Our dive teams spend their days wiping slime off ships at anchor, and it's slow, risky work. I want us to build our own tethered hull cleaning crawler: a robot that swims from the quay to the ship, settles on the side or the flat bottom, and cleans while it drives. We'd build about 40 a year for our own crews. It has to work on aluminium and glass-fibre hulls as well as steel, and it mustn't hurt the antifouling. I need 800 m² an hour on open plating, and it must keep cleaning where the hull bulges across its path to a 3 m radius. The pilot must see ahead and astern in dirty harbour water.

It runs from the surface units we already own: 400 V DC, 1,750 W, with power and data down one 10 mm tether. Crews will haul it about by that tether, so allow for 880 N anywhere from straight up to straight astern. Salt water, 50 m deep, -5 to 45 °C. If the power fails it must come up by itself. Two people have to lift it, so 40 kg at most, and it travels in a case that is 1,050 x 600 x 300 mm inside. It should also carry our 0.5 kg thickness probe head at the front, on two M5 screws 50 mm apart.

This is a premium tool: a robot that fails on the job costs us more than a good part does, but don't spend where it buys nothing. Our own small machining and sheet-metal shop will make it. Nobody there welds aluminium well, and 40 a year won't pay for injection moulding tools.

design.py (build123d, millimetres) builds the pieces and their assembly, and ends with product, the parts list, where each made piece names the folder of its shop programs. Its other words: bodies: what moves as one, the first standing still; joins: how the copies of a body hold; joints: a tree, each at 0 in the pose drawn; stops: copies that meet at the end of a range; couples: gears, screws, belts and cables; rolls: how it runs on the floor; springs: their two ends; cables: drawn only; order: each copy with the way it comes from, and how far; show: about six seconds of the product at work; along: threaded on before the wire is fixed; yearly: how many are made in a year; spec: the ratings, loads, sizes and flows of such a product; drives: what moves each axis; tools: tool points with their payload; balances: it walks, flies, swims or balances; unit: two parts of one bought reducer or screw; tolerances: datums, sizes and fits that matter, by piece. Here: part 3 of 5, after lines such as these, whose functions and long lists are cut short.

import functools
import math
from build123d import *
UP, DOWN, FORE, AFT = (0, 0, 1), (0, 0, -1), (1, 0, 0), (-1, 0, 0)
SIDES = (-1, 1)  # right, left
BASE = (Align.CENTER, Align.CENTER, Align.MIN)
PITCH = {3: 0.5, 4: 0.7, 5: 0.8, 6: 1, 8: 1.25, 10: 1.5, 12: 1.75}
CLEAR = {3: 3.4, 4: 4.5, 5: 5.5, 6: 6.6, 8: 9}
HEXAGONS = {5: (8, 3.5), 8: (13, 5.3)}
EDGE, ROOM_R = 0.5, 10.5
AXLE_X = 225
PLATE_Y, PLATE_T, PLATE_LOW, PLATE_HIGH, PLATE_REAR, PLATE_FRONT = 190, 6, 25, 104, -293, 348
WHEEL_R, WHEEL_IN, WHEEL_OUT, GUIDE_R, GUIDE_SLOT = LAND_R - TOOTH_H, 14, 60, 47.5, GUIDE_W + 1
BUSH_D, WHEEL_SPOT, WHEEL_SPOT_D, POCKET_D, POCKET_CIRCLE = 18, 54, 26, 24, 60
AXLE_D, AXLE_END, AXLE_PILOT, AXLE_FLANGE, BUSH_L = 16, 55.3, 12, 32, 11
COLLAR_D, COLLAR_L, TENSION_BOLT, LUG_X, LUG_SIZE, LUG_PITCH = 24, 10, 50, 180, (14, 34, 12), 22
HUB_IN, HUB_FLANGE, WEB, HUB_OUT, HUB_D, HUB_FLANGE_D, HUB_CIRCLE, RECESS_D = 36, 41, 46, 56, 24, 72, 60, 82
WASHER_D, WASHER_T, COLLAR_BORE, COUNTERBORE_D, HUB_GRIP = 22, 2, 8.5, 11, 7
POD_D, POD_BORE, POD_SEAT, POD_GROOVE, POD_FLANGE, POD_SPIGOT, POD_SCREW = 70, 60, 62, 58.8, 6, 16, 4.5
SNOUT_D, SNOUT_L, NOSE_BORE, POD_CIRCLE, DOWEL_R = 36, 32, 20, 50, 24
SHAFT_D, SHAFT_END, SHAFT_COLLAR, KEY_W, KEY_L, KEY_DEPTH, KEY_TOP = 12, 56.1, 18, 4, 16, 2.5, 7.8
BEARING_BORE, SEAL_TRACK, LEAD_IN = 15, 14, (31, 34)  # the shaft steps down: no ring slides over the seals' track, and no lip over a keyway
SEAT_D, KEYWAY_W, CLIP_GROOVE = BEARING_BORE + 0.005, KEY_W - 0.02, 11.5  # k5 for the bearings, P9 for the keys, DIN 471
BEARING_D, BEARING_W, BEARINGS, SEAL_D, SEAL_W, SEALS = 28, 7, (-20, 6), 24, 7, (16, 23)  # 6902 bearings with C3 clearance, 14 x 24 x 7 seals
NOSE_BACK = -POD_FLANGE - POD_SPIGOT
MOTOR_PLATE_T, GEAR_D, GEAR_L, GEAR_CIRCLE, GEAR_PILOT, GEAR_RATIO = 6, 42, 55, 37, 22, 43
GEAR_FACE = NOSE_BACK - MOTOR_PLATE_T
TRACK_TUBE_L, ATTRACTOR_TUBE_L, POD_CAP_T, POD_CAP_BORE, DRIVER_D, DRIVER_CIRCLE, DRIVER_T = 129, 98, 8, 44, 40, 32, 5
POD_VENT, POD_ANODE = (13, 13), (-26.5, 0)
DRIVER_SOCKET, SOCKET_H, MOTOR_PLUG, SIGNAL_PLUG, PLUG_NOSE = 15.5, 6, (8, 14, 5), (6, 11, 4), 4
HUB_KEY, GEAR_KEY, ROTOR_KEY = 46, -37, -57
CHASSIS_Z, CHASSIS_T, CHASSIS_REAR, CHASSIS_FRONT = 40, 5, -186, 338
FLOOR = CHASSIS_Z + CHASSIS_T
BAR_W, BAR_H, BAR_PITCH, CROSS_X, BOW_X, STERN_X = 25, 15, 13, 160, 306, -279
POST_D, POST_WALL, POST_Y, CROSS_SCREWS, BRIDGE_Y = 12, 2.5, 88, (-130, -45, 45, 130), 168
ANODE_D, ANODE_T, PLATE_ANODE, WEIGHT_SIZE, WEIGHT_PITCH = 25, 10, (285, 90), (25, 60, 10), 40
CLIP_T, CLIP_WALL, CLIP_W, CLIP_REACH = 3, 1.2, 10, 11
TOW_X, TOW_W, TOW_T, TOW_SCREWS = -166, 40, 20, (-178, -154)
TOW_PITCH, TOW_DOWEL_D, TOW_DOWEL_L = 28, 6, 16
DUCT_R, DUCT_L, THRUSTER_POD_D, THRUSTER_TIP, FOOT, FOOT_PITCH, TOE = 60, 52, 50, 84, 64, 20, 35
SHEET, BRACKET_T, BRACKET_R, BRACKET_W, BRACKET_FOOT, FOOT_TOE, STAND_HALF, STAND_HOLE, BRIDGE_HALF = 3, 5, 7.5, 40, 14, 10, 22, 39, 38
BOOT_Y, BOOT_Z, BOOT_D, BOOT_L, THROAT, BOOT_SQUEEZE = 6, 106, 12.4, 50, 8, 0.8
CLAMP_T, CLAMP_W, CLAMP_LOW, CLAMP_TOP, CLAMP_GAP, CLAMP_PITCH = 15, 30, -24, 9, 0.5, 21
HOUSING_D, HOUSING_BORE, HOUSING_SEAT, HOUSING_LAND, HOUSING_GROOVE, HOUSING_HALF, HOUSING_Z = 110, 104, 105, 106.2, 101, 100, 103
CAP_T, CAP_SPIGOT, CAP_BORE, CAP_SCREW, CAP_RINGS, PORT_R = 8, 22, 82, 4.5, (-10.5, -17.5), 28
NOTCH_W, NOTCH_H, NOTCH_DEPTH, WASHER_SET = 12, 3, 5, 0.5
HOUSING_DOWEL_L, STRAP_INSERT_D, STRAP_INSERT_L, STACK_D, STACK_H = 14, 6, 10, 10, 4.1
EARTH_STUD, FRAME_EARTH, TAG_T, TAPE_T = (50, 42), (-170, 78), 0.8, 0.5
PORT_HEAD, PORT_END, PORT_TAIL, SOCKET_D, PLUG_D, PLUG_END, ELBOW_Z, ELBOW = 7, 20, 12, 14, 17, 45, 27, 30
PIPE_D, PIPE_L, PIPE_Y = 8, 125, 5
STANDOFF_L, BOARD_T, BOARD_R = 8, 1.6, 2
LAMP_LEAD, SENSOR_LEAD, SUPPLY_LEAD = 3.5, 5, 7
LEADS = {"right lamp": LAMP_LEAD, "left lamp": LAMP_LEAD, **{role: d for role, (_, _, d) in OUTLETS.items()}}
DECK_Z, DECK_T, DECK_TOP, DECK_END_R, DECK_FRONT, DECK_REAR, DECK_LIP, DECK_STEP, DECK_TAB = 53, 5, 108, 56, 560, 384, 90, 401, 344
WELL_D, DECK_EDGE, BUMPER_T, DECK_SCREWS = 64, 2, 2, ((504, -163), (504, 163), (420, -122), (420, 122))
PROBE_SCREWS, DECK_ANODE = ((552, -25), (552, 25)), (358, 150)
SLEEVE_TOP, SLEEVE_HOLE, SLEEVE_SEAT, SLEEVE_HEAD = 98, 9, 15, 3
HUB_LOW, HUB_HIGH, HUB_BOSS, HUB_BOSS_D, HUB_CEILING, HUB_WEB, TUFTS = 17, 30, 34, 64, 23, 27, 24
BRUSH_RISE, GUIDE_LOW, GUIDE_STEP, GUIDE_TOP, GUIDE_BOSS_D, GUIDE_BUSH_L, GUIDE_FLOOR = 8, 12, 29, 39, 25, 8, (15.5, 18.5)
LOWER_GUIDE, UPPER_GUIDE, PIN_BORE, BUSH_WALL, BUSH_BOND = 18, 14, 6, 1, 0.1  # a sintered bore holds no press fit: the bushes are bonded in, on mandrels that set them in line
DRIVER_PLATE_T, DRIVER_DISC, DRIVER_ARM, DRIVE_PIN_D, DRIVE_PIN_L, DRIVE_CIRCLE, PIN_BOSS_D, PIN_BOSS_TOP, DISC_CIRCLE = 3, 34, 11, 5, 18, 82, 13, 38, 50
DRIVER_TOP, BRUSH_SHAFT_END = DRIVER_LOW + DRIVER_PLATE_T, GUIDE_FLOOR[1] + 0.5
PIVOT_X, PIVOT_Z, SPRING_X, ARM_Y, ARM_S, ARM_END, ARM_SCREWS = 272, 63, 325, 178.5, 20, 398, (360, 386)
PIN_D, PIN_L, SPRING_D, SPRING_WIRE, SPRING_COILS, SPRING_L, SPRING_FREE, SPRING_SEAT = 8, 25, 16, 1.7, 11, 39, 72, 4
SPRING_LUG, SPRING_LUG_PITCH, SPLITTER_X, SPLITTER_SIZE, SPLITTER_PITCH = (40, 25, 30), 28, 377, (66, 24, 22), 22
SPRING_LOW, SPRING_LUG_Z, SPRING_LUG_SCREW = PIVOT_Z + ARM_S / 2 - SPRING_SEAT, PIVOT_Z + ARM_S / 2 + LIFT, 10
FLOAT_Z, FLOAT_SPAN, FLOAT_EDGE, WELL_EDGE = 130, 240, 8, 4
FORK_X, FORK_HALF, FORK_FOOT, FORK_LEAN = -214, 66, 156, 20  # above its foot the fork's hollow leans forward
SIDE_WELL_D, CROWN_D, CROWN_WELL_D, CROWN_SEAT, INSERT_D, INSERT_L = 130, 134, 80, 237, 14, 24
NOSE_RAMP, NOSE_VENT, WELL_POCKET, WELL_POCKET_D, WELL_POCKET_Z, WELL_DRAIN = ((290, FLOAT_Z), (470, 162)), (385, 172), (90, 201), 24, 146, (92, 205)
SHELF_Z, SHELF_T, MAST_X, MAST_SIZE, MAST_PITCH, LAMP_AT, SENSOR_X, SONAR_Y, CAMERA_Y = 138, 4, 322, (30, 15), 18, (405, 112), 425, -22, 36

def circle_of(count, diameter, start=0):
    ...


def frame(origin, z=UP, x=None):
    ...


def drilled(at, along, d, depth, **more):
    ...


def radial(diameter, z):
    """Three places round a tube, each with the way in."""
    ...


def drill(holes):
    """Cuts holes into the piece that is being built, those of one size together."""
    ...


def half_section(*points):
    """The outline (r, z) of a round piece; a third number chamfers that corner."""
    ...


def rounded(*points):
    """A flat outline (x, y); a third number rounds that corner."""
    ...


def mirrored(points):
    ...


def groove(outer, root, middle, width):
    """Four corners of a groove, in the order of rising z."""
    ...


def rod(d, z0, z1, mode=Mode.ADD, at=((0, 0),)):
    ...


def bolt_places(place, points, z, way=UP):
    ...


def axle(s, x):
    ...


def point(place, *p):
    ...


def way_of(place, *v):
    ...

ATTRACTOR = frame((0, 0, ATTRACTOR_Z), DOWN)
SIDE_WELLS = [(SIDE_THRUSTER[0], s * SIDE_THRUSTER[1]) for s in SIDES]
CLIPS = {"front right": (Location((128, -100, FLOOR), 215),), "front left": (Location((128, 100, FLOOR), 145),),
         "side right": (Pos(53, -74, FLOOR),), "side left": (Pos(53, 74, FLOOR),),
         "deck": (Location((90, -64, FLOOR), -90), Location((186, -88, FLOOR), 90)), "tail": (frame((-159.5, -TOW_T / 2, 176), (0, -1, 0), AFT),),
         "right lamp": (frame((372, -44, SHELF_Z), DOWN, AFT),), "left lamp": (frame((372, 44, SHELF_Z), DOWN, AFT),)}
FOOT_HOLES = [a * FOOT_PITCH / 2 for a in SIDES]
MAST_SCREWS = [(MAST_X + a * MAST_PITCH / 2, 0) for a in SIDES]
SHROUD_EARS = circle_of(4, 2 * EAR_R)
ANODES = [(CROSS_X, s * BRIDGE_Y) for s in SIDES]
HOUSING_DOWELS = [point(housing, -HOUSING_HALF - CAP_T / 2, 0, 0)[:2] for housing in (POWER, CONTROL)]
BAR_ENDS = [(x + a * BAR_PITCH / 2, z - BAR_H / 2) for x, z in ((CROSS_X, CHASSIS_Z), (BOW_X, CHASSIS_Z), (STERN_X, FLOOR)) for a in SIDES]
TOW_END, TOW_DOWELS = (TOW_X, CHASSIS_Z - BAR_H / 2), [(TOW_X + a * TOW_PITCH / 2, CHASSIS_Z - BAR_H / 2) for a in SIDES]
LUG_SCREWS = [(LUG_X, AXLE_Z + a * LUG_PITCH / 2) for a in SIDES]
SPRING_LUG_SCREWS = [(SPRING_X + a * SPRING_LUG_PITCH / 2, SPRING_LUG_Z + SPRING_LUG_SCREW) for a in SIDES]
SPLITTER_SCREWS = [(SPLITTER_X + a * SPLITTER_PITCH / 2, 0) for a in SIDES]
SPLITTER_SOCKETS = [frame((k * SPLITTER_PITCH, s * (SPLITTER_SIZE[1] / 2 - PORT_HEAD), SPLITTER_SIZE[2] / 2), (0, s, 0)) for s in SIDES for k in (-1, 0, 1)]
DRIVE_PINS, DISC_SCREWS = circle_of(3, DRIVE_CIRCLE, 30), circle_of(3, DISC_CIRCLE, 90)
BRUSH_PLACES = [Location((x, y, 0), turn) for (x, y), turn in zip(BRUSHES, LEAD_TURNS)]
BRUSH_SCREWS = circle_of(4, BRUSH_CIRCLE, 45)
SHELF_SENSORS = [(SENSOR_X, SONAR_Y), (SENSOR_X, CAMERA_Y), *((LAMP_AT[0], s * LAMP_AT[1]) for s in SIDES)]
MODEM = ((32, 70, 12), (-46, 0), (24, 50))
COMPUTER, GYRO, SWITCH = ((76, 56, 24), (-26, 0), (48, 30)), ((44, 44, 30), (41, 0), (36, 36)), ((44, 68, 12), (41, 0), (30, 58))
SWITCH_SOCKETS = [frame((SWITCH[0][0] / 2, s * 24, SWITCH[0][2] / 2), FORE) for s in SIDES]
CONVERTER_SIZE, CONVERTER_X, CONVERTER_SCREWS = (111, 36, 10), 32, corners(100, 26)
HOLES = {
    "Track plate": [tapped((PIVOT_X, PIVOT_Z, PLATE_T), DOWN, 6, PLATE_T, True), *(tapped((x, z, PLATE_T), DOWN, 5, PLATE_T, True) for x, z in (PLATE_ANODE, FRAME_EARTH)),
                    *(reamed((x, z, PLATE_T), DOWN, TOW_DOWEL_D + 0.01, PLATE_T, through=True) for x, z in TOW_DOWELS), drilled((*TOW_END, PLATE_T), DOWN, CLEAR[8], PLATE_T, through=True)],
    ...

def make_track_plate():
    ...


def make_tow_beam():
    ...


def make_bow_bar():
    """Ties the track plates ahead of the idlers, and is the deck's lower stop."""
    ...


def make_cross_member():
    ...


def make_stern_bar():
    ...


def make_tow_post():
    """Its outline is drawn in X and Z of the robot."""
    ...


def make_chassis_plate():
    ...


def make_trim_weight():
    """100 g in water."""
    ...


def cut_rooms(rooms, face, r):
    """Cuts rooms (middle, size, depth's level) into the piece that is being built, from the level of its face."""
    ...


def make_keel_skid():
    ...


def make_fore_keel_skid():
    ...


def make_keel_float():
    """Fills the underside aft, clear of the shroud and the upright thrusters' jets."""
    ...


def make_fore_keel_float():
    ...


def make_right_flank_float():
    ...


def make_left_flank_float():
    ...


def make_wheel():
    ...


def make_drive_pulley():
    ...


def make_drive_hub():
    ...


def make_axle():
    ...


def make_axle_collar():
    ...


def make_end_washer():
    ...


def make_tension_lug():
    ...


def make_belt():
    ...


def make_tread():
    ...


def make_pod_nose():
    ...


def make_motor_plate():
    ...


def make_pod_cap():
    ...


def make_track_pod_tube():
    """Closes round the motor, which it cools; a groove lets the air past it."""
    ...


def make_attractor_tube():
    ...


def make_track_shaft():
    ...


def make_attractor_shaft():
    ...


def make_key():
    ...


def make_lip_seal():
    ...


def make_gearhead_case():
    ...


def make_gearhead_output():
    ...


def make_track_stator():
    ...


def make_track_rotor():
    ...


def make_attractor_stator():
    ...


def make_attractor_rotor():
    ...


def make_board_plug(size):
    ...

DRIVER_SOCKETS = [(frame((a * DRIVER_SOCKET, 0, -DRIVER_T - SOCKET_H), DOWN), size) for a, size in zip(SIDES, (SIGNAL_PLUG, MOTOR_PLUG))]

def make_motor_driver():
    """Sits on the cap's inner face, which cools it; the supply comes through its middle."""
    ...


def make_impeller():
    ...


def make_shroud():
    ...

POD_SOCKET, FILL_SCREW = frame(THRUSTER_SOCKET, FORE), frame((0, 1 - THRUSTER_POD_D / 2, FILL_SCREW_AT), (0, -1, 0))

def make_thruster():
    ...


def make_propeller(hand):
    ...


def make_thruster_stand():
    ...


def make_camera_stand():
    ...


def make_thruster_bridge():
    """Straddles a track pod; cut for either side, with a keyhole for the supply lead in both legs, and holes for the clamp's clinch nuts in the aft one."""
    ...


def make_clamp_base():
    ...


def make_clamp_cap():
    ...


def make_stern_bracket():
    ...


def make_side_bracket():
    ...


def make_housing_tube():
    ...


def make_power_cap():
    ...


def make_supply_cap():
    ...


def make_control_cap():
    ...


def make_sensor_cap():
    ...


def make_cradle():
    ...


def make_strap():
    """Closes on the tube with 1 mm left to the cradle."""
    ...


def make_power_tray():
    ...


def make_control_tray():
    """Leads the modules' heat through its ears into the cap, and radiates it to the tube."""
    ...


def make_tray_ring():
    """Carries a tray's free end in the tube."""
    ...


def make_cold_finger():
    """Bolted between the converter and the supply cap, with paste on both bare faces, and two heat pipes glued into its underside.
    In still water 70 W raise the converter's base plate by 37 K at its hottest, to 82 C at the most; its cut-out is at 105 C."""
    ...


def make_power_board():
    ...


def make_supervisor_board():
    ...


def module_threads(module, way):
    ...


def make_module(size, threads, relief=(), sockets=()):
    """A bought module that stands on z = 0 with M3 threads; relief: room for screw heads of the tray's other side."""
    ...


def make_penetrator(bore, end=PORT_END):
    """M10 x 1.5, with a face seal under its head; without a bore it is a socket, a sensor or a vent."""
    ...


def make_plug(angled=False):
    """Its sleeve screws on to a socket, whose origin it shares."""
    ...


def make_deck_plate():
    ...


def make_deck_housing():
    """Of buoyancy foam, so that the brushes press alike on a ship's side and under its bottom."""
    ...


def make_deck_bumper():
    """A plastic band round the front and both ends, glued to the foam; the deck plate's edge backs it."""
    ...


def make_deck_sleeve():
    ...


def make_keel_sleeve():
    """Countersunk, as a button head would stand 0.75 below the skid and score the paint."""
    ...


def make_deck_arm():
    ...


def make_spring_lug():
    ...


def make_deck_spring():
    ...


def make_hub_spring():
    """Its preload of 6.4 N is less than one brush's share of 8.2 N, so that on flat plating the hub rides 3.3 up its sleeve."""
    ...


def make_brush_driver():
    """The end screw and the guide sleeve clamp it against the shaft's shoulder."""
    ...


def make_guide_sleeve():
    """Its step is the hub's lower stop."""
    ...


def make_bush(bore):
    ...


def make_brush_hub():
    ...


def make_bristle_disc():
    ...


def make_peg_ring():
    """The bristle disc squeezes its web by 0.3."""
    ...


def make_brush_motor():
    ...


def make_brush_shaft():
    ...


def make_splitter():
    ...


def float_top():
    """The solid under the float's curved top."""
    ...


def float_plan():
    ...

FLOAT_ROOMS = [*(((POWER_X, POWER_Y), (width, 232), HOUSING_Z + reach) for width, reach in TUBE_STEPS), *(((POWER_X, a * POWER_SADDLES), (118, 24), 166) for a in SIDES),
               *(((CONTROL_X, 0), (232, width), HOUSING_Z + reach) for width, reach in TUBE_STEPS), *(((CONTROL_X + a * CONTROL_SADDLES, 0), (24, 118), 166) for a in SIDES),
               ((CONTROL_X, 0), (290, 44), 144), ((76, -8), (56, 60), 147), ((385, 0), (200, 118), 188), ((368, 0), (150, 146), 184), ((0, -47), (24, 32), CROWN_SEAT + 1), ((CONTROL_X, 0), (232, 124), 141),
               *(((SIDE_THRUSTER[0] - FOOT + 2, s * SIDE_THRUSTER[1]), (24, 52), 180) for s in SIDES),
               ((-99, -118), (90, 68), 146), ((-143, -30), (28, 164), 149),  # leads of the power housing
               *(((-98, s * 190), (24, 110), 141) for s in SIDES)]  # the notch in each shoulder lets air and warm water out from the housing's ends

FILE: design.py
@functools.cache
def float_skin():
    with BuildPart() as skin:
        extrude(Plane.XY.offset(FLOAT_Z) * float_plan(), 150, dir=UP)
        add(float_top(), mode=Mode.INTERSECT)
        with BuildSketch(Plane.XY.offset(FORK_FOOT)) as hollow:
            with Locations((FORK_X - FORK_HALF, 0)):
                SlotCenterToCenter(2 * FORK_HALF, 2 * FORK_HALF)
        extrude(hollow.sketch, 120, dir=way_of(Rot(0, FORK_LEAN, 0), *UP), mode=Mode.SUBTRACT)
        fillet(skin.faces().filter_by(GeomType.BSPLINE).sort_by(SortBy.AREA)[-1].edges(), FLOAT_EDGE)
    return skin.part


@functools.cache
def float_with_wells():
    skin = float_skin()
    with BuildPart() as part:
        add(skin)
        with Locations(*[Location((x, y, FLOAT_Z), s * 70) for s, (x, y) in zip(SIDES, SIDE_WELLS)]):  # each well's seam lies in its pocket
            Cylinder(SIDE_WELL_D / 2, 150, align=BASE, mode=Mode.SUBTRACT)
        fillet(part.faces().filter_by(GeomType.BSPLINE).sort_by(SortBy.AREA)[-1].inner_wires().edges(), WELL_EDGE)
    return part.part


def make_float():
    body = float_with_wells()
    with BuildPart() as part:
        add(body)
        rod(CROWN_WELL_D, FLOAT_Z, 300, Mode.SUBTRACT)
        rod(CROWN_D, CROWN_SEAT, 300, Mode.SUBTRACT)
        rod(WELL_POCKET_D, WELL_POCKET_Z, 300, Mode.SUBTRACT, [(WELL_POCKET[0], s * WELL_POCKET[1]) for s in SIDES])
        extrude(Plane.XZ * rounded(*NOSE_RAMP, (NOSE_RAMP[1][0], FLOAT_Z)), FLOAT_SPAN, both=True, mode=Mode.SUBTRACT)
        cut_rooms(FLOAT_ROOMS, FLOAT_Z, ROOM_R)
        drill(HOLES["Float"])
    return part.part


def make_crown_grille():
    """Covers the attractor's well flush with the float, and lets trapped air out."""
    with BuildPart() as part:
        rod(CROWN_D - 0.6, CROWN_SEAT, 300)
        add(float_top(), mode=Mode.INTERSECT)
        rod(CROWN_D - 6.6, CROWN_SEAT, CROWN_SEAT + 4, Mode.SUBTRACT)
        rod(CROWN_D - 40, CROWN_SEAT, CROWN_SEAT + 8, Mode.SUBTRACT)
        with BuildSketch(Plane.XY.offset(CROWN_SEAT)):
            for y in range(-48, 49, 12):
                with Locations((0, y)):
                    SlotOverall(2 * round(math.sqrt(56**2 - y**2)), 4)
        extrude(amount=40, mode=Mode.SUBTRACT)
    return part.part


def make_float_insert():
    r = INSERT_D / 2 - 0.1
    with BuildPart() as part:
        revolve(half_section((0, 0), (r, 0, EDGE), *groove(2 * r, 11, 8, 3), *groove(2 * r, 11, 16, 3), (r, INSERT_L, EDGE), (0, INSERT_L)))
        drill(HOLES["Float insert"])
    return part.part


def make_float_post():
    with BuildPart() as part:
        rod(POST_D, 0, FLOAT_Z - FLOOR)
        Hole(POST_D / 2 - POST_WALL)
    return part.part


# Sensors

def make_shelf_mast():
    """Stands on the middle line, between the front thrusters' streams."""
    with BuildPart() as part:
        Box(*MAST_SIZE, SHELF_Z - FLOOR, align=BASE)
        drill(HOLES["Shelf mast"])
    return part.part


def make_sensor_shelf():
    rear, (lamp_x, lamp_y) = MAST_X - MAST_SIZE[0] / 2, LAMP_AT
    with BuildPart() as part:
        with BuildSketch(Plane.XY.offset(SHELF_Z)):
            add(rounded(*mirrored([(rear, 14, 5), (lamp_x - 20, 62, 20), (lamp_x - 20, lamp_y + 10, 8), (lamp_x + 20, lamp_y + 10, 8), (lamp_x + 20, 66, 10), (SENSOR_X + 22, 54, 10)])))
            with Locations(*MAST_SCREWS, *((x + dx, y) for x, y in SHELF_SENSORS for dx in FOOT_HOLES)):
                Circle(CLEAR[5] / 2, mode=Mode.SUBTRACT)
        extrude(amount=SHELF_T)
        drill(HOLES["Sensor shelf"])
    return part.part


PAD_HOLES = [drilled((x, 0, 0), UP, 5, 8.5) for x in FOOT_HOLES]


def make_sensor_body(d, back, front):
    """A round housing that looks along +X and stands on a pad with two M5 threads."""
    with BuildPart() as part:
        with Locations(frame((0, 0, d / 2 + 3), FORE)):
            add(make_turned_case(d, back, front))
        Box(FOOT_PITCH + 12, 14, 9, align=BASE)
        drill(PAD_HOLES)
    return part.part


def make_turned_case(d, back, front):
    r = d / 2
    with BuildPart() as part:
        revolve(half_section((0, back - 8), (4, back - 8), (6, back), (r - 1, back, 2), (r - 1, front - 12), (r, front - 12), (r, front, 1), (r - 4, front), (r - 4, front - 3), (0, front - 3)))
    return part.part


def make_window(d):
    with BuildPart() as part:
        rod(d - 8, -3, -0.5)
    return part.part


def make_sonar():
    with BuildPart() as part:
        with BuildSketch():
            add(rounded(*mirrored([(-36, 32, 6), (28, 32, 6), (40, 14, 30)])))
        extrude(amount=44, dir=UP)
        chamfer(part.edges().group_by(Axis.Z)[-1], 3)
        with Locations(frame((-36, 0, 21), AFT)):
            Cylinder(6, 8, align=BASE)
        drill(PAD_HOLES)
    return part.part


# Standard parts

def make_screw(standard, size, length):
    head, high, key = {"ISO4762": {3: (5.5, 3, 2.5), 4: (7, 4, 3), 5: (8.5, 5, 4), 6: (10, 6, 5), 8: (13, 8, 6)},
                       "ISO7380": {3: (5.7, 1.65, 2), 4: (7.6, 2.2, 2.5), 5: (9.5, 2.75, 3), 6: (10.5, 3.3, 4)}, "TAPPING": {2.9: (5.5, 2.4, 2), 4.2: (8, 3.1, 3)}, "ISO10642": {3: (6.72, 0, 2), 5: (11.2, 0, 3)}}[standard][size]
    crown = {"ISO4762": [(size / 2, 0), (head / 2, 0), (head / 2, high, size / 12)], "ISO7380": [(size / 2, 0), (head / 2, 0), (head / 2, 0.15 * high), (0.4 * head, 0.6 * high), (0.22 * head, high)],
             "TAPPING": [(size / 2, 0), (head / 2, 0), (head / 2, 0.55 * high), (0.33 * head, high)], "ISO10642": [(size / 2, (size - head) / 2), (head / 2, 0)]}[standard]
    with BuildPart() as part:
        revolve(half_section((0, -length), (size / 2, -length, size / 10), *crown, (0, high)))
        with BuildSketch(Plane.XY.offset(high)):
            RegularPolygon(key / 2, 6, major_radius=False)
        extrude(amount=-0.45 * size, mode=Mode.SUBTRACT)
    return part.part


def make_bonding_screw(size, length):
    """A button head with a captive toothed washer, which bears at z = 0."""
    with BuildPart() as part:
        add(Pos(0, 0, WASHER_SET) * make_screw("ISO7380", size, length))
        rod(2 * size, 0, WASHER_SET)
    return part.part


def make_lead_clip(d):
    with BuildPart() as part:
        with BuildSketch(Plane.XZ):
            with Locations((CLIP_REACH, d / 2 + CLIP_WALL)):
                Circle(d / 2 + CLIP_WALL)
            with Locations((-CLIP_W / 2, 0)):
                Rectangle(CLIP_REACH + CLIP_W / 2, CLIP_T, align=(Align.MIN, Align.MIN))
            with Locations((CLIP_REACH, d / 2 + CLIP_WALL)):
                Circle(d / 2 + 0.05, mode=Mode.SUBTRACT)
        extrude(amount=CLIP_W / 2, both=True)
        rod(CLEAR[5], 0, CLIP_T, Mode.SUBTRACT)
    return part.part


def make_shoulder_screw():
    """Its short thread ends flush with the track plate; z = 0 is the shoulder's end."""
    with BuildPart() as part:
        revolve(half_section((0, -PLATE_T), (3, -PLATE_T, EDGE), (3, 0), (PIN_D / 2 - 0.02, 0), (PIN_D / 2 - 0.02, PIN_L), (6.5, PIN_L), (6.5, PIN_L + 5.5, EDGE), (0, PIN_L + 5.5)))
        with BuildSketch(Plane.XY.offset(PIN_L + 5.5)):
            RegularPolygon(2, 6, major_radius=False)
        extrude(amount=-3, mode=Mode.SUBTRACT)
    return part.part


def make_nut(size, flats, high):
    with BuildPart() as part:
        with BuildSketch():
            RegularPolygon(flats / 2, 6, major_radius=False)
            Circle(size / 2, mode=Mode.SUBTRACT)
        extrude(amount=high)
    return part.part


def make_bolt(size, length):
    with BuildPart() as part:
        add(make_nut(size - 1, *HEXAGONS[size]))
        rod(size, -length, HEXAGONS[size][1])
    return part.part


def make_stepped(bore, *steps):
    """A bush, ring or insert: (diameter, from, to) for each step."""
    with BuildPart() as part:
        for step in steps:
            rod(*step)
        if bore:
            Hole(bore / 2)
    return part.part


def make_o_ring(root, seat, cord):
    """As it lies, stretched a little, between its groove's root and the tube."""
    with BuildPart() as part:
        Torus((root + seat) / 4, cord / 2)
    return part.part


def make_circlip():
    lugs = [(7.2, a * 2.2) for a in SIDES]
    with BuildPart() as part:
        with BuildSketch():
            with Locations((-0.35, 0)):
                Circle(7.1)
            with Locations(*lugs):
                Circle(1.7)
                Circle(0.85, mode=Mode.SUBTRACT)
            Circle(CLIP_GROOVE / 2, mode=Mode.SUBTRACT)
            Rectangle(10, 1.2, align=(Align.MIN, Align.CENTER), mode=Mode.SUBTRACT)
        extrude(amount=1)
    return part.part


def make_tag(size):
    with BuildPart() as part:
        rod(2 * size, 0, TAG_T)
        Box(9, 4, TAG_T, align=(Align.MIN, Align.CENTER, Align.MIN))
        with Locations(frame((6, 0, 2), FORE)):
            Cylinder(1.8, 8, align=BASE)
        Hole(size / 2 + 0.15)
    return part.part


def make_lead_boot():
    """Its shank lies in the clamp and in the bridge's leg, whose outer face is z = 0."""
    r = BOOT_D / 2
    with BuildPart() as part:
        revolve(half_section((3.6, -5), (r, -5, 1), (r, CLAMP_T), (r + 2, CLAMP_T), (r + 2, CLAMP_T + 4), (4.5, BOOT_L), (3.6, BOOT_L)))
    return part.part


def make_eye_bolt():
    """DIN 580, M8; its ring lies in the plane of the pull."""
    with BuildPart() as part:
        rod(20, 0, 6)
        rod(8, -13, 0)
        with Locations(frame((0, 0, 18), (0, 1, 0))):
            Torus(14, 4)
    return part.part


def make_snap_hook():
    with BuildPart() as part:
        with BuildSketch(Plane.XZ):
            with Locations((0, 45)):
                SlotOverall(90, 30, rotation=90)
                SlotOverall(76, 16, rotation=90, mode=Mode.SUBTRACT)
        extrude(amount=3.5, both=True)
        fillet(part.edges().filter_by(Plane.XZ), 2.5)
    return part.part

def make_lead_connector():
    with BuildPart() as part:
        revolve(half_section((3.6, 0), (6, 0), (9, 14), (11, 14), (11, 52), (9, 52), (7, 70), (3.6, 70)))
    return part.part


# Putting it together: each step records its copies, their body and the way they come from

HEADING = Rot(0, 0, 180)
PLACES, BODIES, JOINS, ORDER, PIECES, MAKERS = {}, {"frame": []}, [], [], {}, {}


def made(name, maker, material, finish):
    threads = [{"male": False, "d": h["tap"], "pitch": PITCH[h["tap"]], "from": h["at"], "to": list(Vector(h["at"]) + Vector(h["along"]) * h["tap_depth"])} for h in HOLES.get(name, ()) if "tap" in h]
    MAKERS[name], PIECES[name] = maker, {"folder": name.lower().replace(" ", "_"), "material": material, "finish": finish, **({"threads": threads} if threads else {})}


def bought(name, maker, what, finish=None, material=None, grams=None, threads=()):
    more = {"finish": finish, "material": material, "grams": grams, "threads": list(threads)}
    MAKERS[name], PIECES[name] = maker, {"bought": what, **{k: v for k, v in more.items() if v}}


def thread(size, start, end, male=False):
    return {"male": male, "d": size, "pitch": PITCH[size], "from": list(start), "to": list(end)}


ALLOY, SHEET_ALLOY, STEEL, ACETAL = "aluminium 6061-T6", "aluminium 5052-H32", "stainless steel 316", "acetal (POM)"
ANODISED, BLACK, WHITE = "#1b1b1e anodised", "#18181a plastic", "#f1f2f0 paint"
for name, maker in {"Track plate": make_track_plate, "Cross member": make_cross_member, "Bow bar": make_bow_bar, "Stern bar": make_stern_bar, "Tow beam": make_tow_beam, "Tow post": make_tow_post,
                    "Chassis plate": make_chassis_plate, "Drive hub": make_drive_hub, "Axle collar": make_axle_collar, "End washer": make_end_washer, "Tension lug": make_tension_lug,
                    "Pod nose": make_pod_nose, "Motor plate": make_motor_plate, "Pod cap": make_pod_cap, "Track pod tube": make_track_pod_tube,
                    "Attractor tube": make_attractor_tube, "Housing tube": make_housing_tube, "Power cap": make_power_cap, "Supply cap": make_supply_cap, "Control cap": make_control_cap,
                    "Sensor cap": make_sensor_cap, "Deck plate": make_deck_plate, "Deck sleeve": make_deck_sleeve, "Deck arm": make_deck_arm, "Spring lug": make_spring_lug,
                    "Float insert": make_float_insert, "Float post": make_float_post, "Shelf mast": make_shelf_mast, "Sensor shelf": make_sensor_shelf, "Axle": make_axle,
                    "Keel sleeve": make_keel_sleeve, "Clamp base": make_clamp_base, "Clamp cap": make_clamp_cap}.items():
    made(name, maker, ALLOY, ANODISED)
for name, maker in {"Thruster stand": make_thruster_stand, "Camera stand": make_camera_stand, "Thruster bridge": make_thruster_bridge, "Stern bracket": make_stern_bracket, "Side bracket": make_side_bracket}.items():
    made(name, maker, SHEET_ALLOY, ANODISED)
made("Power tray", make_power_tray, SHEET_ALLOY, "aluminium")
made("Control tray", make_control_tray, "aluminium 1050-H14", ANODISED)  # its ears are masked, and lie on the cap in thermal paste, as the modules do on it
for name, maker in {"Track shaft": make_track_shaft, "Attractor shaft": make_attractor_shaft}.items():
    made(name, maker, STEEL, "chrome")  # hard chrome, for the seals to run on
for name, maker in {"Drive pulley": make_drive_pulley, "Cradle": make_cradle, "Strap": make_strap}.items():
    made(name, maker, ACETAL, BLACK)
made("Wheel", make_wheel, "HDPE", BLACK)
made("Trim weight", make_trim_weight, STEEL, "stainless steel")
made("Cold finger", make_cold_finger, ALLOY, "aluminium")
made("Tray ring", make_tray_ring, "PA12", BLACK)
made("Impeller", make_impeller, "PA12", BLACK)
made("Shroud", make_shroud, "PA12", BLACK)
made("Brush driver", make_brush_driver, STEEL, "stainless steel")
made("Guide sleeve", make_guide_sleeve, STEEL, "stainless steel")
made("Keel skid", make_keel_skid, "ASA", BLACK)
made("Fore keel skid", make_fore_keel_skid, "ASA", BLACK)
made("Deck bumper", make_deck_bumper, "ASA", "#f1f2f0 plastic")
made("Brush hub", make_brush_hub, "PA12", "#ecebe4 plastic")
made("Crown grille", make_crown_grille, "PA12", "#1c2f5e plastic")
made("Float", make_float, "foam", WHITE)  # closed-cell PVC foam of 100 kg/m3, good for 50 m, under a sealing coat
made("Keel float", make_keel_float, "foam", "#18181a paint")
made("Fore keel float", make_fore_keel_float, "foam", "#18181a paint")
made("Right flank float", make_right_flank_float, "foam", "#18181a paint")
made("Left flank float", make_left_flank_float, "foam", "#18181a paint")
made("Deck housing", make_deck_housing, "foam", WHITE)
made("Peg ring", make_peg_ring, "rubber EPDM", "black rubber")
made("Deck spring", make_deck_spring, "stainless steel 304", "stainless steel")
made("Hub spring", make_hub_spring, "stainless steel 304", "stainless steel")
made("Power board", make_power_board, "FR4", "green")
made("Supervisor board", make_supervisor_board, "FR4", "green")

# Every bought unit, plug and penetrator that the sea reaches is ordered only with a stated depth of at least 50 m
GEARMOTOR = "flat brushless motor 48 V 200 W 0.27 N m with Hall encoder, thermal protector and planetary gearhead 43:1"
FRAMELESS = "frameless brushless motor 60 mm 48 V 400 W 1.6 N m with Hall encoder and thermal protector"
BRUSH_DRIVE = "sealed brushless motor 48 V 80 W with planetary gearhead 5:1, Hall encoder and RS-485 driver"
THRUSTER = "ducted subsea thruster 48 V 300 W 60 N, brushless motor with Hall encoder and RS-485 driver"
CAMERA, LAMP = "subsea HD camera 48 V 3 W, power over Ethernet", "subsea LED lamp 48 V 15 W"
PAD_THREADS = [thread(5, (x, 0, 0), (x, 0, 8.5)) for x in FOOT_HOLES]
CAMERA_SIZE, LAMP_SIZE, LOG_SIZE = (36, -30, 38), (32, -22, 28), (50, -34, 66)
BELT = "endless polyurethane timing belt 50 T10 1260 with 13 x 8 tracking rib and soft backing 5 thick"
bought("Belt", make_belt, BELT, "#d9d8cf plastic", "TPU", 405)
bought("Tread", make_tread, BELT, "#2b2468 plastic", "TPU", 330)
bought("Wheel bush", lambda: make_stepped(AXLE_D, (BUSH_D, -BUSH_L, 0), (24, 0, 1)), "flanged polymer bush 16 x 18 x 12", "#c9b98a plastic", "PPS-GF40", 2)
bought("Pivot bush", lambda: make_stepped(PIN_D + 0.04, (10, -ARM_S, 0), (15, 0, 1)), "flanged polymer bush 8 x 10 x 21", "#c9b98a plastic", "PPS-GF40", 1)
for name, bore in {"Lower hub bush": LOWER_GUIDE, "Upper hub bush": UPPER_GUIDE, "Pin bush": PIN_BORE}.items():
    bought(name, functools.partial(make_bush, bore), f"polymer bush {bore} x {bore + 2 * BUSH_WALL} x {GUIDE_BUSH_L} for use under water, friction in water 0.1 at most", "#c9b98a plastic", "PPS-GF40", bore / 25)
bought("Bearing inner ring", lambda: make_stepped(BEARING_BORE, (19.2, 0, BEARING_W)), "BEARING 6902")
bought("Bearing outer ring", lambda: make_stepped(19.6, (BEARING_D, 0, BEARING_W)), "BEARING 6902")
bought("Lip seal", make_lip_seal, "rotary lip seal 14 x 24 x 7 NBR, pressure type 10 bar with dust lip, stainless spring", "black rubber", "rubber NBR", 3)
bought("Key", make_key, "parallel key DIN 6885 A 4 x 4 x 16", "stainless steel", STEEL, 2)
bought("Circlip", make_circlip, "circlip DIN 471 12 x 1, stainless", "stainless steel", "stainless spring steel 301", 0.5)
PIECES["Circlip"]["flexible"] = True
for name, (d, length) in {"Dowel": (4, 10), "Housing dowel": (4, HOUSING_DOWEL_L), "Tow dowel": (TOW_DOWEL_D, TOW_DOWEL_L), "Drive pin": (DRIVE_PIN_D, DRIVE_PIN_L)}.items():
    bought(name, functools.partial(make_stepped, 0, (d, 0, length)), f"ISO2338 {d}x{length}", material=STEEL)
bought("Pod O-ring", lambda: make_o_ring(POD_GROOVE, POD_SEAT, 2), "ORING 58x2", material="rubber NBR")
bought("Housing O-ring", lambda: make_o_ring(HOUSING_GROOVE, HOUSING_SEAT, 2.5), "ORING 100x2.5", material="rubber NBR")
bought("Gearhead case", make_gearhead_case, GEARMOTOR, "steel", "steel", 260, [thread(3, (x, y, GEAR_FACE), (x, y, GEAR_FACE - 8)) for x, y in circle_of(4, GEAR_CIRCLE, 45)])
bought("Gearhead output", make_gearhead_output, GEARMOTOR, "steel", "steel", 170)
bought("Track motor stator", make_track_stator, GEARMOTOR, "steel", "steel", 250)
bought("Track motor rotor", make_track_rotor, GEARMOTOR, "steel", "steel", 110)
bought("Attractor stator", make_attractor_stator, FRAMELESS, "copper", "steel", 440)
bought("Attractor rotor", make_attractor_rotor, FRAMELESS, "steel", "steel", 210)
bought("Motor driver", make_motor_driver, "round brushless servo driver 48 V 15 A, 30 A peak, RS-485", "#1d5a34 plastic", "aluminium", 22)
bought("Motor plug", lambda: make_board_plug(MOTOR_PLUG), "keyed right-angle plug, three contacts of 30 A", "#d8b21c plastic", "PA6", 2)
bought("Signal plug", lambda: make_board_plug(SIGNAL_PLUG), "keyed signal plug, eight contacts of 1 A", "#ecebe4 plastic", "PA6", 0.5)
SLEEVE_THREAD = lambda place, male: {"male": male, "d": SOCKET_D, "pitch": 1, "from": list(point(place, 0, 0, PORT_END - 1)), "to": list(point(place, 0, 0, PORT_HEAD + 2))}
bought("Thruster", make_thruster, THRUSTER, BLACK, "PC", 520, [*(thread(5, (FOOT, 0, z), (FOOT - 8.5, 0, z)) for z in FOOT_HOLES), SLEEVE_THREAD(POD_SOCKET, True)])
bought("Thruster fill screw", lambda: make_screw("ISO7380", 4, 5), THRUSTER, "stainless steel", STEEL, 1)
bought("Right-hand propeller", lambda: make_propeller(1), THRUSTER, "#26262a plastic", "PC", 45)
bought("Left-hand propeller", lambda: make_propeller(-1), THRUSTER, "#26262a plastic", "PC", 45)
bought("Brush motor", make_brush_motor, BRUSH_DRIVE, "#55575c paint", "aluminium", 270, [thread(4, (x, y, DECK_Z + DECK_T), (x, y, DECK_Z + DECK_T + 8)) for x, y in BRUSH_SCREWS])
bought("Brush shaft", make_brush_shaft, BRUSH_DRIVE, "stainless steel", STEEL, 60, [thread(5, (0, 0, BRUSH_SHAFT_END), (0, 0, BRUSH_SHAFT_END + 12))])
bought("Bristle disc", make_bristle_disc, "disc brush 110 mm, 24 nylon tufts, bore 26, three holes on 50", "#232226 plastic", "PA6", 45)
bought("Brush splitter", make_splitter, "moulded subsea splitter with six sealed sockets, 48 V 25 A, one feed for each outlet", "black rubber", "TPU", 85,
       [*(thread(5, (x - SPLITTER_X, y, 0), (x - SPLITTER_X, y, 8.5)) for x, y in SPLITTER_SCREWS), *(SLEEVE_THREAD(place, True) for place in SPLITTER_SOCKETS)])
bought("Pivot screw", make_shoulder_screw, "shoulder screw 8 x 25 with short thread M6 x 6, A4, thread lock", "stainless steel", STEEL, 16, [thread(6, (0, 0, 0), (0, 0, -PLATE_T), True)])
bought("Camera", lambda: make_sensor_body(*CAMERA_SIZE), CAMERA, ANODISED, "aluminium", 120, PAD_THREADS)
bought("Camera window", lambda: make_window(CAMERA_SIZE[0]), CAMERA, "clear", "glass", 4)
bought("Lamp", lambda: make_sensor_body(*LAMP_SIZE), LAMP, ANODISED, "aluminium", 75, PAD_THREADS)
bought("Lamp window", lambda: make_window(LAMP_SIZE[0]), LAMP, "clear", "glass", 3)
bought("Doppler log", lambda: make_sensor_body(*LOG_SIZE), "Doppler velocity log 48 V 4 W, power over Ethernet", ANODISED, "aluminium", 260, PAD_THREADS)
bought("Sonar", make_sonar, "multibeam imaging sonar 720 kHz 48 V 17 W, power over Ethernet", "#202226 plastic", "aluminium", 380, PAD_THREADS)
for name, what, size, threads, grams, relief in (
        ("Converter", "isolated bus converter 400 V to 48 V 1750 W, with thermal cut-out", CONVERTER_SIZE, CONVERTER_SCREWS, 150, ()),
        ("Tether modem", "tether Ethernet modem 48 V 3 W", MODEM[0], module_threads(MODEM, -1), 30, ()),
        ("Navigation computer", "embedded computer 48 V 15 W with 12 V 2 A output", COMPUTER[0], module_threads(COMPUTER, 1), 170, ()),
        ("Gyro unit", "inertial unit with fibre-optic gyro 12 V 3 W", GYRO[0], module_threads(GYRO, 1), 130, ()),
        ("Ethernet switch", "six-port Ethernet switch 48 V 2 W that powers its ports", SWITCH[0], module_threads(SWITCH, -1), 25, module_threads(GYRO, -1))):
    bought(name, functools.partial(make_module, size, threads, relief, SWITCH_SOCKETS if size == SWITCH[0] else ()), what, "#3a3d42 paint", "aluminium", grams, [thread(3, (x, y, 0), (x, y, 6)) for x, y in threads])
PORT_THREAD = [thread(10, (0, 0, 0), (0, 0, -PORT_TAIL), True)]
bought("Heat pipe", lambda: make_stepped(0, (PIPE_D - 0.06, 0, PIPE_L)), f"heat pipe {PIPE_D} x {PIPE_L}, sintered wick", "copper", "copper", 20)
PENETRATORS = {SENSOR_LEAD: "Penetrator", LAMP_LEAD: "Lamp penetrator", LEADS["link"]: "Lead penetrator", LEADS["attractor"]: "Attractor penetrator"}
for d, name in PENETRATORS.items():
    bought(name, functools.partial(make_penetrator, d + 0.2), f"cable penetrator M10 x 1.5 for {d} mm cable, with NBR O-ring and compression seal", ANODISED, "aluminium", 13, PORT_THREAD)
DRIVE_RATING, SUPPLY_RATING = "60 V, 2 contacts of 25 A and 8 of 5 A", "600 V, 3 x 10 A and 2 signal contacts"
for name, rating in (("Drive", DRIVE_RATING), ("Supply", SUPPLY_RATING)):
    bought(name + " socket", lambda: make_penetrator(0), f"keyed subsea bulkhead socket M10 x 1.5 with NBR O-ring, {rating}", ANODISED, "aluminium", 15, [*PORT_THREAD, SLEEVE_THREAD(Location(), True)])
for name, rating, angled in (("Drive plug", DRIVE_RATING, False), ("Elbow plug", DRIVE_RATING, True), ("Supply plug", SUPPLY_RATING, True)):
    bought(name, functools.partial(make_plug, angled), f"keyed {'right-angle ' * angled}subsea plug with locking sleeve and cord grip, {rating}", "black rubber", "rubber CR", 15, [SLEEVE_THREAD(Location(), False)])
bought("Vent plug", lambda: make_penetrator(0, 10), "vacuum test and pressure relief vent M10 x 1.5 with NBR O-ring", "#a8322a paint", "aluminium", 10, PORT_THREAD)
bought("Pod vent", lambda: make_stepped(0, (6, -7, 0), (11, 0, 5)), "vacuum test and pressure relief vent M6 with NBR O-ring", "#a8322a paint", "aluminium", 2, [thread(6, (0, 0, 0), (0, 0, -7), True)])
bought("Depth sensor", lambda: make_penetrator(0, 10), "depth and temperature sensor 30 bar 5 V, M10 x 1.5 with NBR O-ring", "stainless steel", STEEL, 20, PORT_THREAD)
bought("Leak tape", lambda: make_stepped(CAP_BORE - 2 * TAPE_T, (CAP_BORE, -12, -2)), "self-adhesive water sensing tape 10 x 255 with lead and plug", "#d8b21c plastic", "PET", 2)
bought("Leak ring", lambda: make_stepped(HOUSING_BORE - 9, (HOUSING_BORE - 1, 0, TAPE_T)), "self-adhesive water sensing tape 4 x 310 with lead and plug", "#d8b21c plastic", "PET", 1)
CLIP_NAMES = {LAMP_LEAD: "Lamp lead clip", LEADS["tail"]: "Lead clip", LEADS["deck"]: "Deck lead clip"}
for d, name in CLIP_NAMES.items():
    bought(name, functools.partial(make_lead_clip, d), f"nylon P-clip for {d} mm cable, M5", BLACK, "PA6", 1)
for name, (size, length, grams) in {"Pod screw": (3, 8, 0.9), "Housing screw": (4, 8, 1.2), "Frame screw": (5, 16, 3.5)}.items():
    bought(name, functools.partial(make_bonding_screw, size, length), f"button head screw M{size} x {length} with captive toothed washer, A4, nylon patch", "stainless steel", STEEL, grams,
           [thread(size, (0, 0, 0), (0, 0, WASHER_SET - length), True)])
bought("Strap insert", lambda: make_stepped(5, (STRAP_INSERT_D, -STRAP_INSERT_L, 0)), f"INSERT M5x{STRAP_INSERT_L}", "stainless steel", STEEL)
bought("Disc spring stack", lambda: make_stepped(5.2, (STACK_D, 0, STACK_H)), "eight disc springs DIN 2093 B 10 x 5.2 x 0.4 in series, stainless, free height 5.6", "stainless steel", "stainless spring steel 301", 1.5)
bought("Sealing screw", lambda: make_screw("ISO7380", 5, 20), "button head sealing screw M5 x 20 with NBR O-ring under its head, A4", "stainless steel", STEEL, 4, [thread(5, (0, 0, 0), (0, 0, -20), True)])
bought("Lead boot", make_lead_boot, "strain relief boot for 7 mm cable, moulded on the supply lead", "black rubber", "rubber CR", 6)
bought("Lead grommet", lambda: make_stepped(8, (13.6, -2, 0), (BOOT_D, 0, SHEET), (16, SHEET, SHEET + 2)), "slit push-in rubber grommet, bore 8, for 3 mm sheet", "black rubber", "rubber EPDM", 1)
bought("Tether eye", make_eye_bolt, "eye bolt DIN 580 M8 A4, 1400 N, thread lock", "stainless steel", STEEL, 55, [thread(8, (0, 0, 0), (0, 0, -13), True)])
bought("Tether clip", make_snap_hook, "snap hook 90 mm, 2000 N", "blackened steel", STEEL, 60)
bought("Lead connector", make_lead_connector, "in-line wet-mate supply plug and socket, 8 pins, 600 V 10 A", "black rubber", "rubber CR", 45)
bought("Anode", lambda: make_stepped(CLEAR[5], (ANODE_D, 0, ANODE_T)), "zinc button anode 25 x 10", "zinc", "zinc", 33)
bought("Tension bolt", lambda: make_bolt(5, TENSION_BOLT), f"ISO4017 M5x{TENSION_BOLT}", "stainless steel", STEEL)
bought("Nut M5", lambda: make_nut(5, 8, 4.7), "ISO4032 M5", material=STEEL)
bought("Lock nut M5", lambda: make_nut(5, 8, 6.2), "ISO7040 M5", material=STEEL)
bought("Earth nut", lambda: make_nut(4, 7, 5), "ISO10511 M4", material=STEEL)
bought("Earth stud", lambda: make_stepped(0, (4, 0, 10)), "STUD M4x10", material=STEEL)
bought("Earth tag", lambda: make_tag(4), "crimp ring terminal M4, 1.5 mm2", "tin", "copper", 1)
for name, size in {"Cap earth tag": 4, "Frame earth tag": 5}.items():
    bought(name, functools.partial(make_tag, size), f"stainless crimp ring terminal M{size} with a sealed sleeve, 1.5 mm2", "stainless steel", STEEL, 1)
bought("Clinch nut", lambda: make_stepped(5, (6.4, -0.9, 0), (8.7, 0, 2)), "CLINCH M5", material=STEEL)
bought("Disc screw", lambda: make_screw("TAPPING", 2.9, 13), "TAPPING 2.9x13", "stainless steel", STEEL)
bought("Flank screw", lambda: make_screw("TAPPING", 4.2, 19), "TAPPING 4.2x19", "stainless steel", STEEL)
bought("Standoff", lambda: make_stepped(3, (4.2, 0, STANDOFF_L)), "STANDOFF M3x8", material=STEEL)


def screw(kind, size, length, locked):
    """Stainless screws. A nylon patch locks all but those under a lock nut; a liquid would crack the thrusters' polycarbonate."""
    standard = {"Cap": "ISO4762", "Button": "ISO7380", "Countersunk": "ISO10642", "Hexagon": "ISO4017"}[kind]
    maker = functools.partial(make_bolt, size, length) if kind == "Hexagon" else functools.partial(make_screw, standard, size, length)
    bought(name := f"{kind} screw M{size}x{length}" + ", nylon patch" * locked, maker, f"{standard} M{size}x{length}", "stainless steel", STEEL)
    return name


def turned(v):
    """A point or way as it lies in the assembly."""
    return [round(c, 4) for c in point(HEADING, *v)]


def put(piece, place, body="frame"):
    PLACES.setdefault(piece, []).append(HEADING * place)
    BODIES.setdefault(body, []).append(name := f"{piece}-{len(PLACES[piece])}")
    return name


def step(steps, names, way=None, travel=60):
    steps.append({"put": list(names), **({"from": turned(way), "travel": travel} if way else {})})


def fit(steps, piece, places, body="frame", way=None, travel=60, join=None):
    """Puts copies on, each along its own Z unless a way is given; join: (copy, kind)."""
    names, ways = [put(piece, place, body) for place in places], {}
    for name, place in zip(names, places):
        ways.setdefault(tuple(way or way_of(place, *UP)), []).append(name)
        if join:
            JOINS.append([name, *join])
    for direction, some in ways.items():
        step(steps, some, direction if steps else None, travel)
    return names


def fasten(steps, kind, size, length, places, body="frame", locked=True):
    return fit(steps, screw(kind, size, length, locked), places, body, travel=length + 2)


def group(steps, name, inner, way, travel):
    steps.append({"group": name, "steps": inner})
    step(steps, ["@" + name], way, travel)


def round_tube(place, diameter, z):
    return [place * frame(at, tuple(-c for c in way)) for at, way in radial(diameter, z)]


def slip_on(steps, piece, place):
    steps.append({"put": [put(piece, place)], "in_place": "opened"})


def fit_anode(steps, place, body="frame"):
    """On a spot that is masked in anodising."""
    fit(steps, "Anode", [place], body, travel=20)
    fasten(steps, "Button", 5, 16, [place * Pos(0, 0, ANODE_T)], body)


def fit_clips(steps, *roles):
    for role in roles:
        fit(steps, CLIP_NAMES[LEADS[role]], CLIPS[role], travel=10)
        fasten(steps, "Button", 5, 8, [place * Pos(0, 0, CLIP_T) for place in CLIPS[role]])


def build_pod(place, name, track):
    """Nose, shaft, seals, motor, tube and cap, closed on the bench and tested under vacuum at the vent. The toothed washers bond nose and tube to the cap and its anode."""
    pod, spindle, motor, cap, out, back = [], [], [], [], way_of(place, *UP), way_of(place, *DOWN)
    nose, = fit(pod, "Pod nose", [place])
    fit(pod, "Dowel", [place * Pos(0, s * DOWEL_R, NOSE_BACK - 5) for s in SIDES], way=back, join=(nose, "press"))
    shaft, = fit(spindle, "Track shaft" if track else "Attractor shaft", [place], name)
    for z, way in zip(BEARINGS, (back, out)):
        inner, outer = put("Bearing inner ring", place * Pos(0, 0, z), name), put("Bearing outer ring", place * Pos(0, 0, z))
        step(spindle, [inner, outer], way, 70)
        JOINS.append([inner, shaft, "press"])
    group(pod, name + " spindle", spindle, back, 90)
    for z in SEALS:  # with grease between them
        fit(pod, "Lip seal", [place * Pos(0, 0, z)], join=(nose, "press"))
    slip_on(pod, "Pod O-ring", place * Pos(0, 0, NOSE_BACK + 4))
    fit(pod, "Key", [place * Pos(0, 0, GEAR_KEY if track else ROTOR_KEY)], name, way_of(place, *FORE), join=(shaft, "press"))
    length = TRACK_TUBE_L if track else ATTRACTOR_TUBE_L
    tube_place = place * frame((0, 0, -POD_FLANGE), DOWN)
    if track:
        step(motor, [put("Gearhead case", place), put("Gearhead output", place, name), put("Track motor stator", place), put("Track motor rotor", place, name + " rotor")])
        fit(motor, "Motor plate", [place])
        fasten(motor, "Countersunk", 3, 12, bolt_places(place, circle_of(4, GEAR_CIRCLE, 45), NOSE_BACK - 0.04))
        group(pod, name + " gearmotor", motor, back, 40)
        fit(pod, "Track pod tube", [tube_place], travel=130)
    else:
        fit(pod, "Motor plate", [place], way=back)
        fit(pod, "Attractor rotor", [place], name, back, join=(shaft, "glue"))
        tube, = fit(motor, "Attractor tube", [tube_place])
        fit(motor, "Attractor stator", [place], way=back, travel=90, join=(tube, "glue"))
        group(pod, name + " motor", motor, back, 90)
    end = tube_place * Pos(0, 0, length)
    fit(cap, "Pod cap", [end])
    fit(cap, "Drive socket", [end * Pos(0, 0, POD_CAP_T)])
    fit(cap, "Pod vent", [end * Pos(*POD_VENT, POD_CAP_T)], travel=25)
    fit_anode(cap, end * Pos(*POD_ANODE, POD_CAP_T))
    driver, = fit(cap, "Motor driver", [end], way=out)
    fasten(cap, "Button", 3, 8, bolt_places(end, circle_of(2, DRIVER_CIRCLE, 90), -DRIVER_T, DOWN))
    slip_on(cap, "Pod O-ring", end * Pos(0, 0, 4 - POD_SPIGOT))
    for piece, (socket, _) in zip(("Signal plug", "Motor plug"), DRIVER_SOCKETS):  # with the cap held just clear of the tube
        fit(cap, piece, [end * socket], travel=10, join=(driver, "press"))
    group(pod, name + " cap", cap, back, 30)
    fit(pod, "Pod screw", [*round_tube(tube_place, POD_D, POD_SCREW), *round_tube(end, POD_D, -POD_SCREW)], travel=10)
    return pod, shaft, end


def fit_hub(steps, place, name, shaft, piece):
    """Clip, key and hub on a pod's shaft, with the pulley or impeller that the hub carries."""
    wheel = []
    fit(steps, "Circlip", [place * Location((0, 0, HUB_IN - 1), 180)], name, travel=25, join=(shaft, "snap"))
    fit(steps, "Key", [place * Pos(0, 0, HUB_KEY)], name, way_of(place, *FORE), 10, (shaft, "press"))
    fit(wheel, "Drive hub", [place], name)
    fit(wheel, piece, [place], name)
    fasten(wheel, "Button", 5, 12, bolt_places(place, circle_of(4, HUB_CIRCLE, 45), WEB + HUB_GRIP), name)
    return wheel


def close_shaft(steps, place, z, body):
    fit(steps, "End washer", [place * Pos(0, 0, z)], body)
    fasten(steps, "Button", 5, 12, [place * Pos(0, 0, z + WASHER_T)], body)


def on_plate(s, points):
    return [frame((x, s * (PLATE_Y + PLATE_T), z), (0, s, 0)) for x, z in points]


HOME = Location()
TRACKS, POD_ENDS = {-1: "right track", 1: "left track"}, {}

# Frame. Toothed washers under the screws and bare threads bond chassis plate, bars and track plates, and each of the three plates has anodes.
chassis, = fit(ORDER, "Chassis plate", [HOME])
fit(ORDER, "Housing dowel", bolt_places(HOME, HOUSING_DOWELS, CHASSIS_Z), travel=20, join=(chassis, "press"))
BARS = {"Tow beam": TOW_X, "Cross member": CROSS_X, "Bow bar": BOW_X}
for name, x in BARS.items():
    fit(ORDER, name, [Pos(x, 0, CHASSIS_Z)], way=DOWN)
fit(ORDER, "Frame screw", [Pos(x, y, FLOOR) for x in BARS.values() for y in CROSS_SCREWS], travel=18)
fit(ORDER, "Tow dowel", [place * Pos(0, 0, -TOW_DOWEL_L) for s in SIDES for place in on_plate(s, TOW_DOWELS)], travel=20, join=("Tow beam-1", "press"))
fasten(ORDER, "Cap", 5, 40, bolt_places(HOME, ANODES, CHASSIS_Z - BAR_H, DOWN), locked=False)
fit(ORDER, "Anode", bolt_places(HOME, ANODES, FLOOR))  # on spots that are masked in anodising
fit(ORDER, "Lock nut M5", bolt_places(HOME, ANODES, FLOOR + ANODE_T), travel=20)
FRAME_TAG = frame((FRAME_EARTH[0], PLATE_Y, FRAME_EARTH[1]), (0, -1, 0), UP)
for s in SIDES:
    plate, inward = [], (0, -s, 0)
    fit(plate, "Track plate", [frame((0, s * PLATE_Y + (PLATE_T if s > 0 else 0), 0), (0, -1, 0))])
    if s > 0:
        fit(plate, "Frame earth tag", [FRAME_TAG], travel=10)
        fasten(plate, "Button", 5, 8, [FRAME_TAG * Pos(0, 0, TAG_T)])
    fit_anode(plate, frame((PLATE_ANODE[0], s * PLATE_Y, PLATE_ANODE[1]), inward))
    fit(plate, "Tension lug", [axle(s, LUG_X)], way=inward)
    fasten(plate, "Button", 5, 16, on_plate(s, LUG_SCREWS))
    for x in (0, AXLE_X):
        fit(plate, "Axle", [axle(s, x)])
        fit(plate, "Axle collar", [axle(s, x) * Pos(0, 0, -COLLAR_L)], way=inward)
        fasten(plate, "Hexagon", 8, 25, [axle(s, x) * frame((0, 0, -COLLAR_L), DOWN)])
    fit(plate, "Nut M5", [axle(s, LUG_X) * frame((-LUG_SIZE[0] / 2, 0, -LUG_SIZE[2] / 2), AFT)], travel=20)
    fit(plate, "Tension bolt", [axle(s, AXLE_X) * frame((-COLLAR_D / 2 - TENSION_BOLT, 0, -LUG_SIZE[2] / 2), AFT)], travel=TENSION_BOLT + 2)
    pod, shaft, POD_ENDS[s] = build_pod(axle(s, -AXLE_X), TRACKS[s], True)
    group(plate, TRACKS[s] + " pod", pod, inward, 70)
    fasten(plate, "Button", 5, 12, bolt_places(axle(s, -AXLE_X), circle_of(4, POD_CIRCLE, 45), PLATE_T))
    group(ORDER, TRACKS[s] + " frame", plate, (0, s, 0), 200)
    fit(ORDER, "Frame screw", on_plate(s, BAR_ENDS[:4]), travel=18)
    fasten(ORDER, "Hexagon", 8, 20, on_plate(s, [TOW_END]))
fit(ORDER, "Stern bar", [Pos(STERN_X, 0, FLOOR)], way=AFT)
for s in SIDES:
    fit(ORDER, "Frame screw", on_plate(s, BAR_ENDS[4:]), travel=18)
fit_clips(ORDER, "front right", "front left", "side right", "side left", "deck")

# Tracks
for s in SIDES:
    rear, shaft = axle(s, -AXLE_X), f"Track shaft-{(s + 3) // 2}"
    group(ORDER, TRACKS[s] + " pulley", fit_hub(ORDER, rear, TRACKS[s], shaft, "Drive pulley"), (0, s, 0), 60)
    close_shaft(ORDER, rear, SHAFT_END, TRACKS[s])
    for x, role in ((0, "road wheel"), (AXLE_X, "idler")):
        wheel, body = [], f"{TRACKS[s]} {role}"
        name, = fit(wheel, "Wheel", [axle(s, x)], body)
        fit(wheel, "Wheel bush", [axle(s, x) * frame((0, 0, WHEEL_IN), DOWN), axle(s, x) * Pos(0, 0, WHEEL_SPOT)], body, join=(name, "press"))
        group(ORDER, body + " set", wheel, (0, s, 0), 60)
        close_shaft(ORDER, axle(s, x), AXLE_END, "frame")
    ORDER.append({"put": [put("Belt", axle(s, 0)), put("Tread", axle(s, 0))], "in_place": "wound"})

# Attractor
fit(ORDER, "Shroud", [HOME], way=DOWN, travel=80)
fasten(ORDER, "Button", 5, 12, bolt_places(HOME, SHROUD_EARS, CHASSIS_Z - 7, DOWN))
pod, shaft, POD_ENDS[0] = build_pod(ATTRACTOR, "attractor", False)

impeller = fit_hub(pod, ATTRACTOR, "attractor", shaft, "Impeller")
group(ORDER, "attractor pod", pod, UP, 90)
fasten(ORDER, "Button", 5, 12, bolt_places(ATTRACTOR, circle_of(4, POD_CIRCLE, 45), PLATE_T))
group(ORDER, "impeller set", impeller, DOWN, 50)
close_shaft(ORDER, ATTRACTOR, SHAFT_END, "attractor")

# Brush deck
deck = []
fit(deck, "Deck plate", [HOME], "deck")
for s in SIDES:
    arm, = fit(deck, "Deck arm", [Pos(PIVOT_X, s * ARM_Y, PIVOT_Z)], "deck")
    fit(deck, "Pivot bush", [frame((PIVOT_X, s * (ARM_Y + ARM_S / 2), PIVOT_Z), (0, s, 0))], "deck", join=(arm, "press"))
    fasten(deck, "Button", 5, 12, bolt_places(HOME, [(x, s * ARM_Y) for x in ARM_SCREWS], DECK_Z, DOWN), "deck")
SPLITTER = Pos(SPLITTER_X, 0, DECK_Z + DECK_T)
fit(deck, "Brush splitter", [SPLITTER], "deck")
fasten(deck, "Button", 5, 12, bolt_places(HOME, SPLITTER_SCREWS, DECK_Z, DOWN), "deck")
fit_anode(deck, Pos(*DECK_ANODE, DECK_Z + DECK_T), "deck")
for k, place in enumerate(BRUSH_PLACES, 1):
    step(deck, [put("Brush motor", place, "deck"), put("Brush shaft", place, f"brush {k}")], UP, 60)
    fasten(deck, "Button", 4, 10, bolt_places(place, BRUSH_SCREWS, DECK_Z, DOWN), "deck")
fit(deck, "Drive plug", [SPLITTER * place for place in SPLITTER_SOCKETS], "deck", travel=15)
for k, place in enumerate(BRUSH_PLACES, 1):
    star, disc, body = [], [], f"brush {k} rise"
    driver, = fit(star, "Brush driver", [place], f"brush {k}")
    fit(star, "Drive pin", bolt_places(place, DRIVE_PINS, DRIVER_TOP, DOWN), f"brush {k}", travel=10, join=(driver, "press"))
    group(deck, f"brush {k} driver", star, DOWN, 40)
    fit(deck, "Hub spring", [place * Pos(0, 0, HUB_WEB)], f"brush {k}", DOWN)
    hub, = fit(disc, "Brush hub", [place], body)
    for piece, seats in (("Lower hub bush", bolt_places(place, [(0, 0)], GUIDE_LOW + GUIDE_BUSH_L, DOWN)), ("Upper hub bush", [place * Pos(0, 0, GUIDE_TOP - GUIDE_BUSH_L)]),
                         ("Pin bush", bolt_places(place, DRIVE_PINS, PIN_BOSS_TOP - GUIDE_BUSH_L))):
        fit(disc, piece, seats, body, travel=12, join=(hub, "glue"))
    for piece in ("Peg ring", "Bristle disc"):
        fit(disc, piece, [place], body, DOWN)
    fit(disc, "Disc screw", bolt_places(place, DISC_SCREWS, HUB_LOW, DOWN), body, travel=15)
    group(deck, f"brush {k} disc", disc, DOWN, 40)
    fit(deck, "Guide sleeve", [place], f"brush {k}", DOWN)
    fasten(deck, "Button", 5, 12, bolt_places(place, [(0, 0)], GUIDE_FLOOR[0], DOWN), f"brush {k}")
shell = []
name, = fit(shell, "Deck housing", [HOME], "deck")
fit(shell, "Deck bumper", [HOME], "deck", DOWN, 70, (name, "glue"))
group(deck, "deck shell", shell, UP, 70)
fit(deck, "Deck sleeve", bolt_places(HOME, DECK_SCREWS, DECK_Z + DECK_T), "deck", travel=70)
fasten(deck, "Cap", 5, 45, bolt_places(HOME, DECK_SCREWS, SLEEVE_TOP), "deck")
group(ORDER, "brush deck", deck, FORE, 120)
for s in SIDES:
    fit(ORDER, "Pivot screw", [frame((PIVOT_X, s * PLATE_Y, PIVOT_Z), (0, -s, 0))], travel=38)
    fit(ORDER, "Deck spring", [Pos(SPRING_X, s * ARM_Y, SPRING_LOW)])
    fit(ORDER, "Spring lug", [Location((SPRING_X, s * ARM_Y, SPRING_LUG_Z), 90 - 90 * s)])
    fasten(ORDER, "Button", 5, 12, on_plate(s, SPRING_LUG_SCREWS))
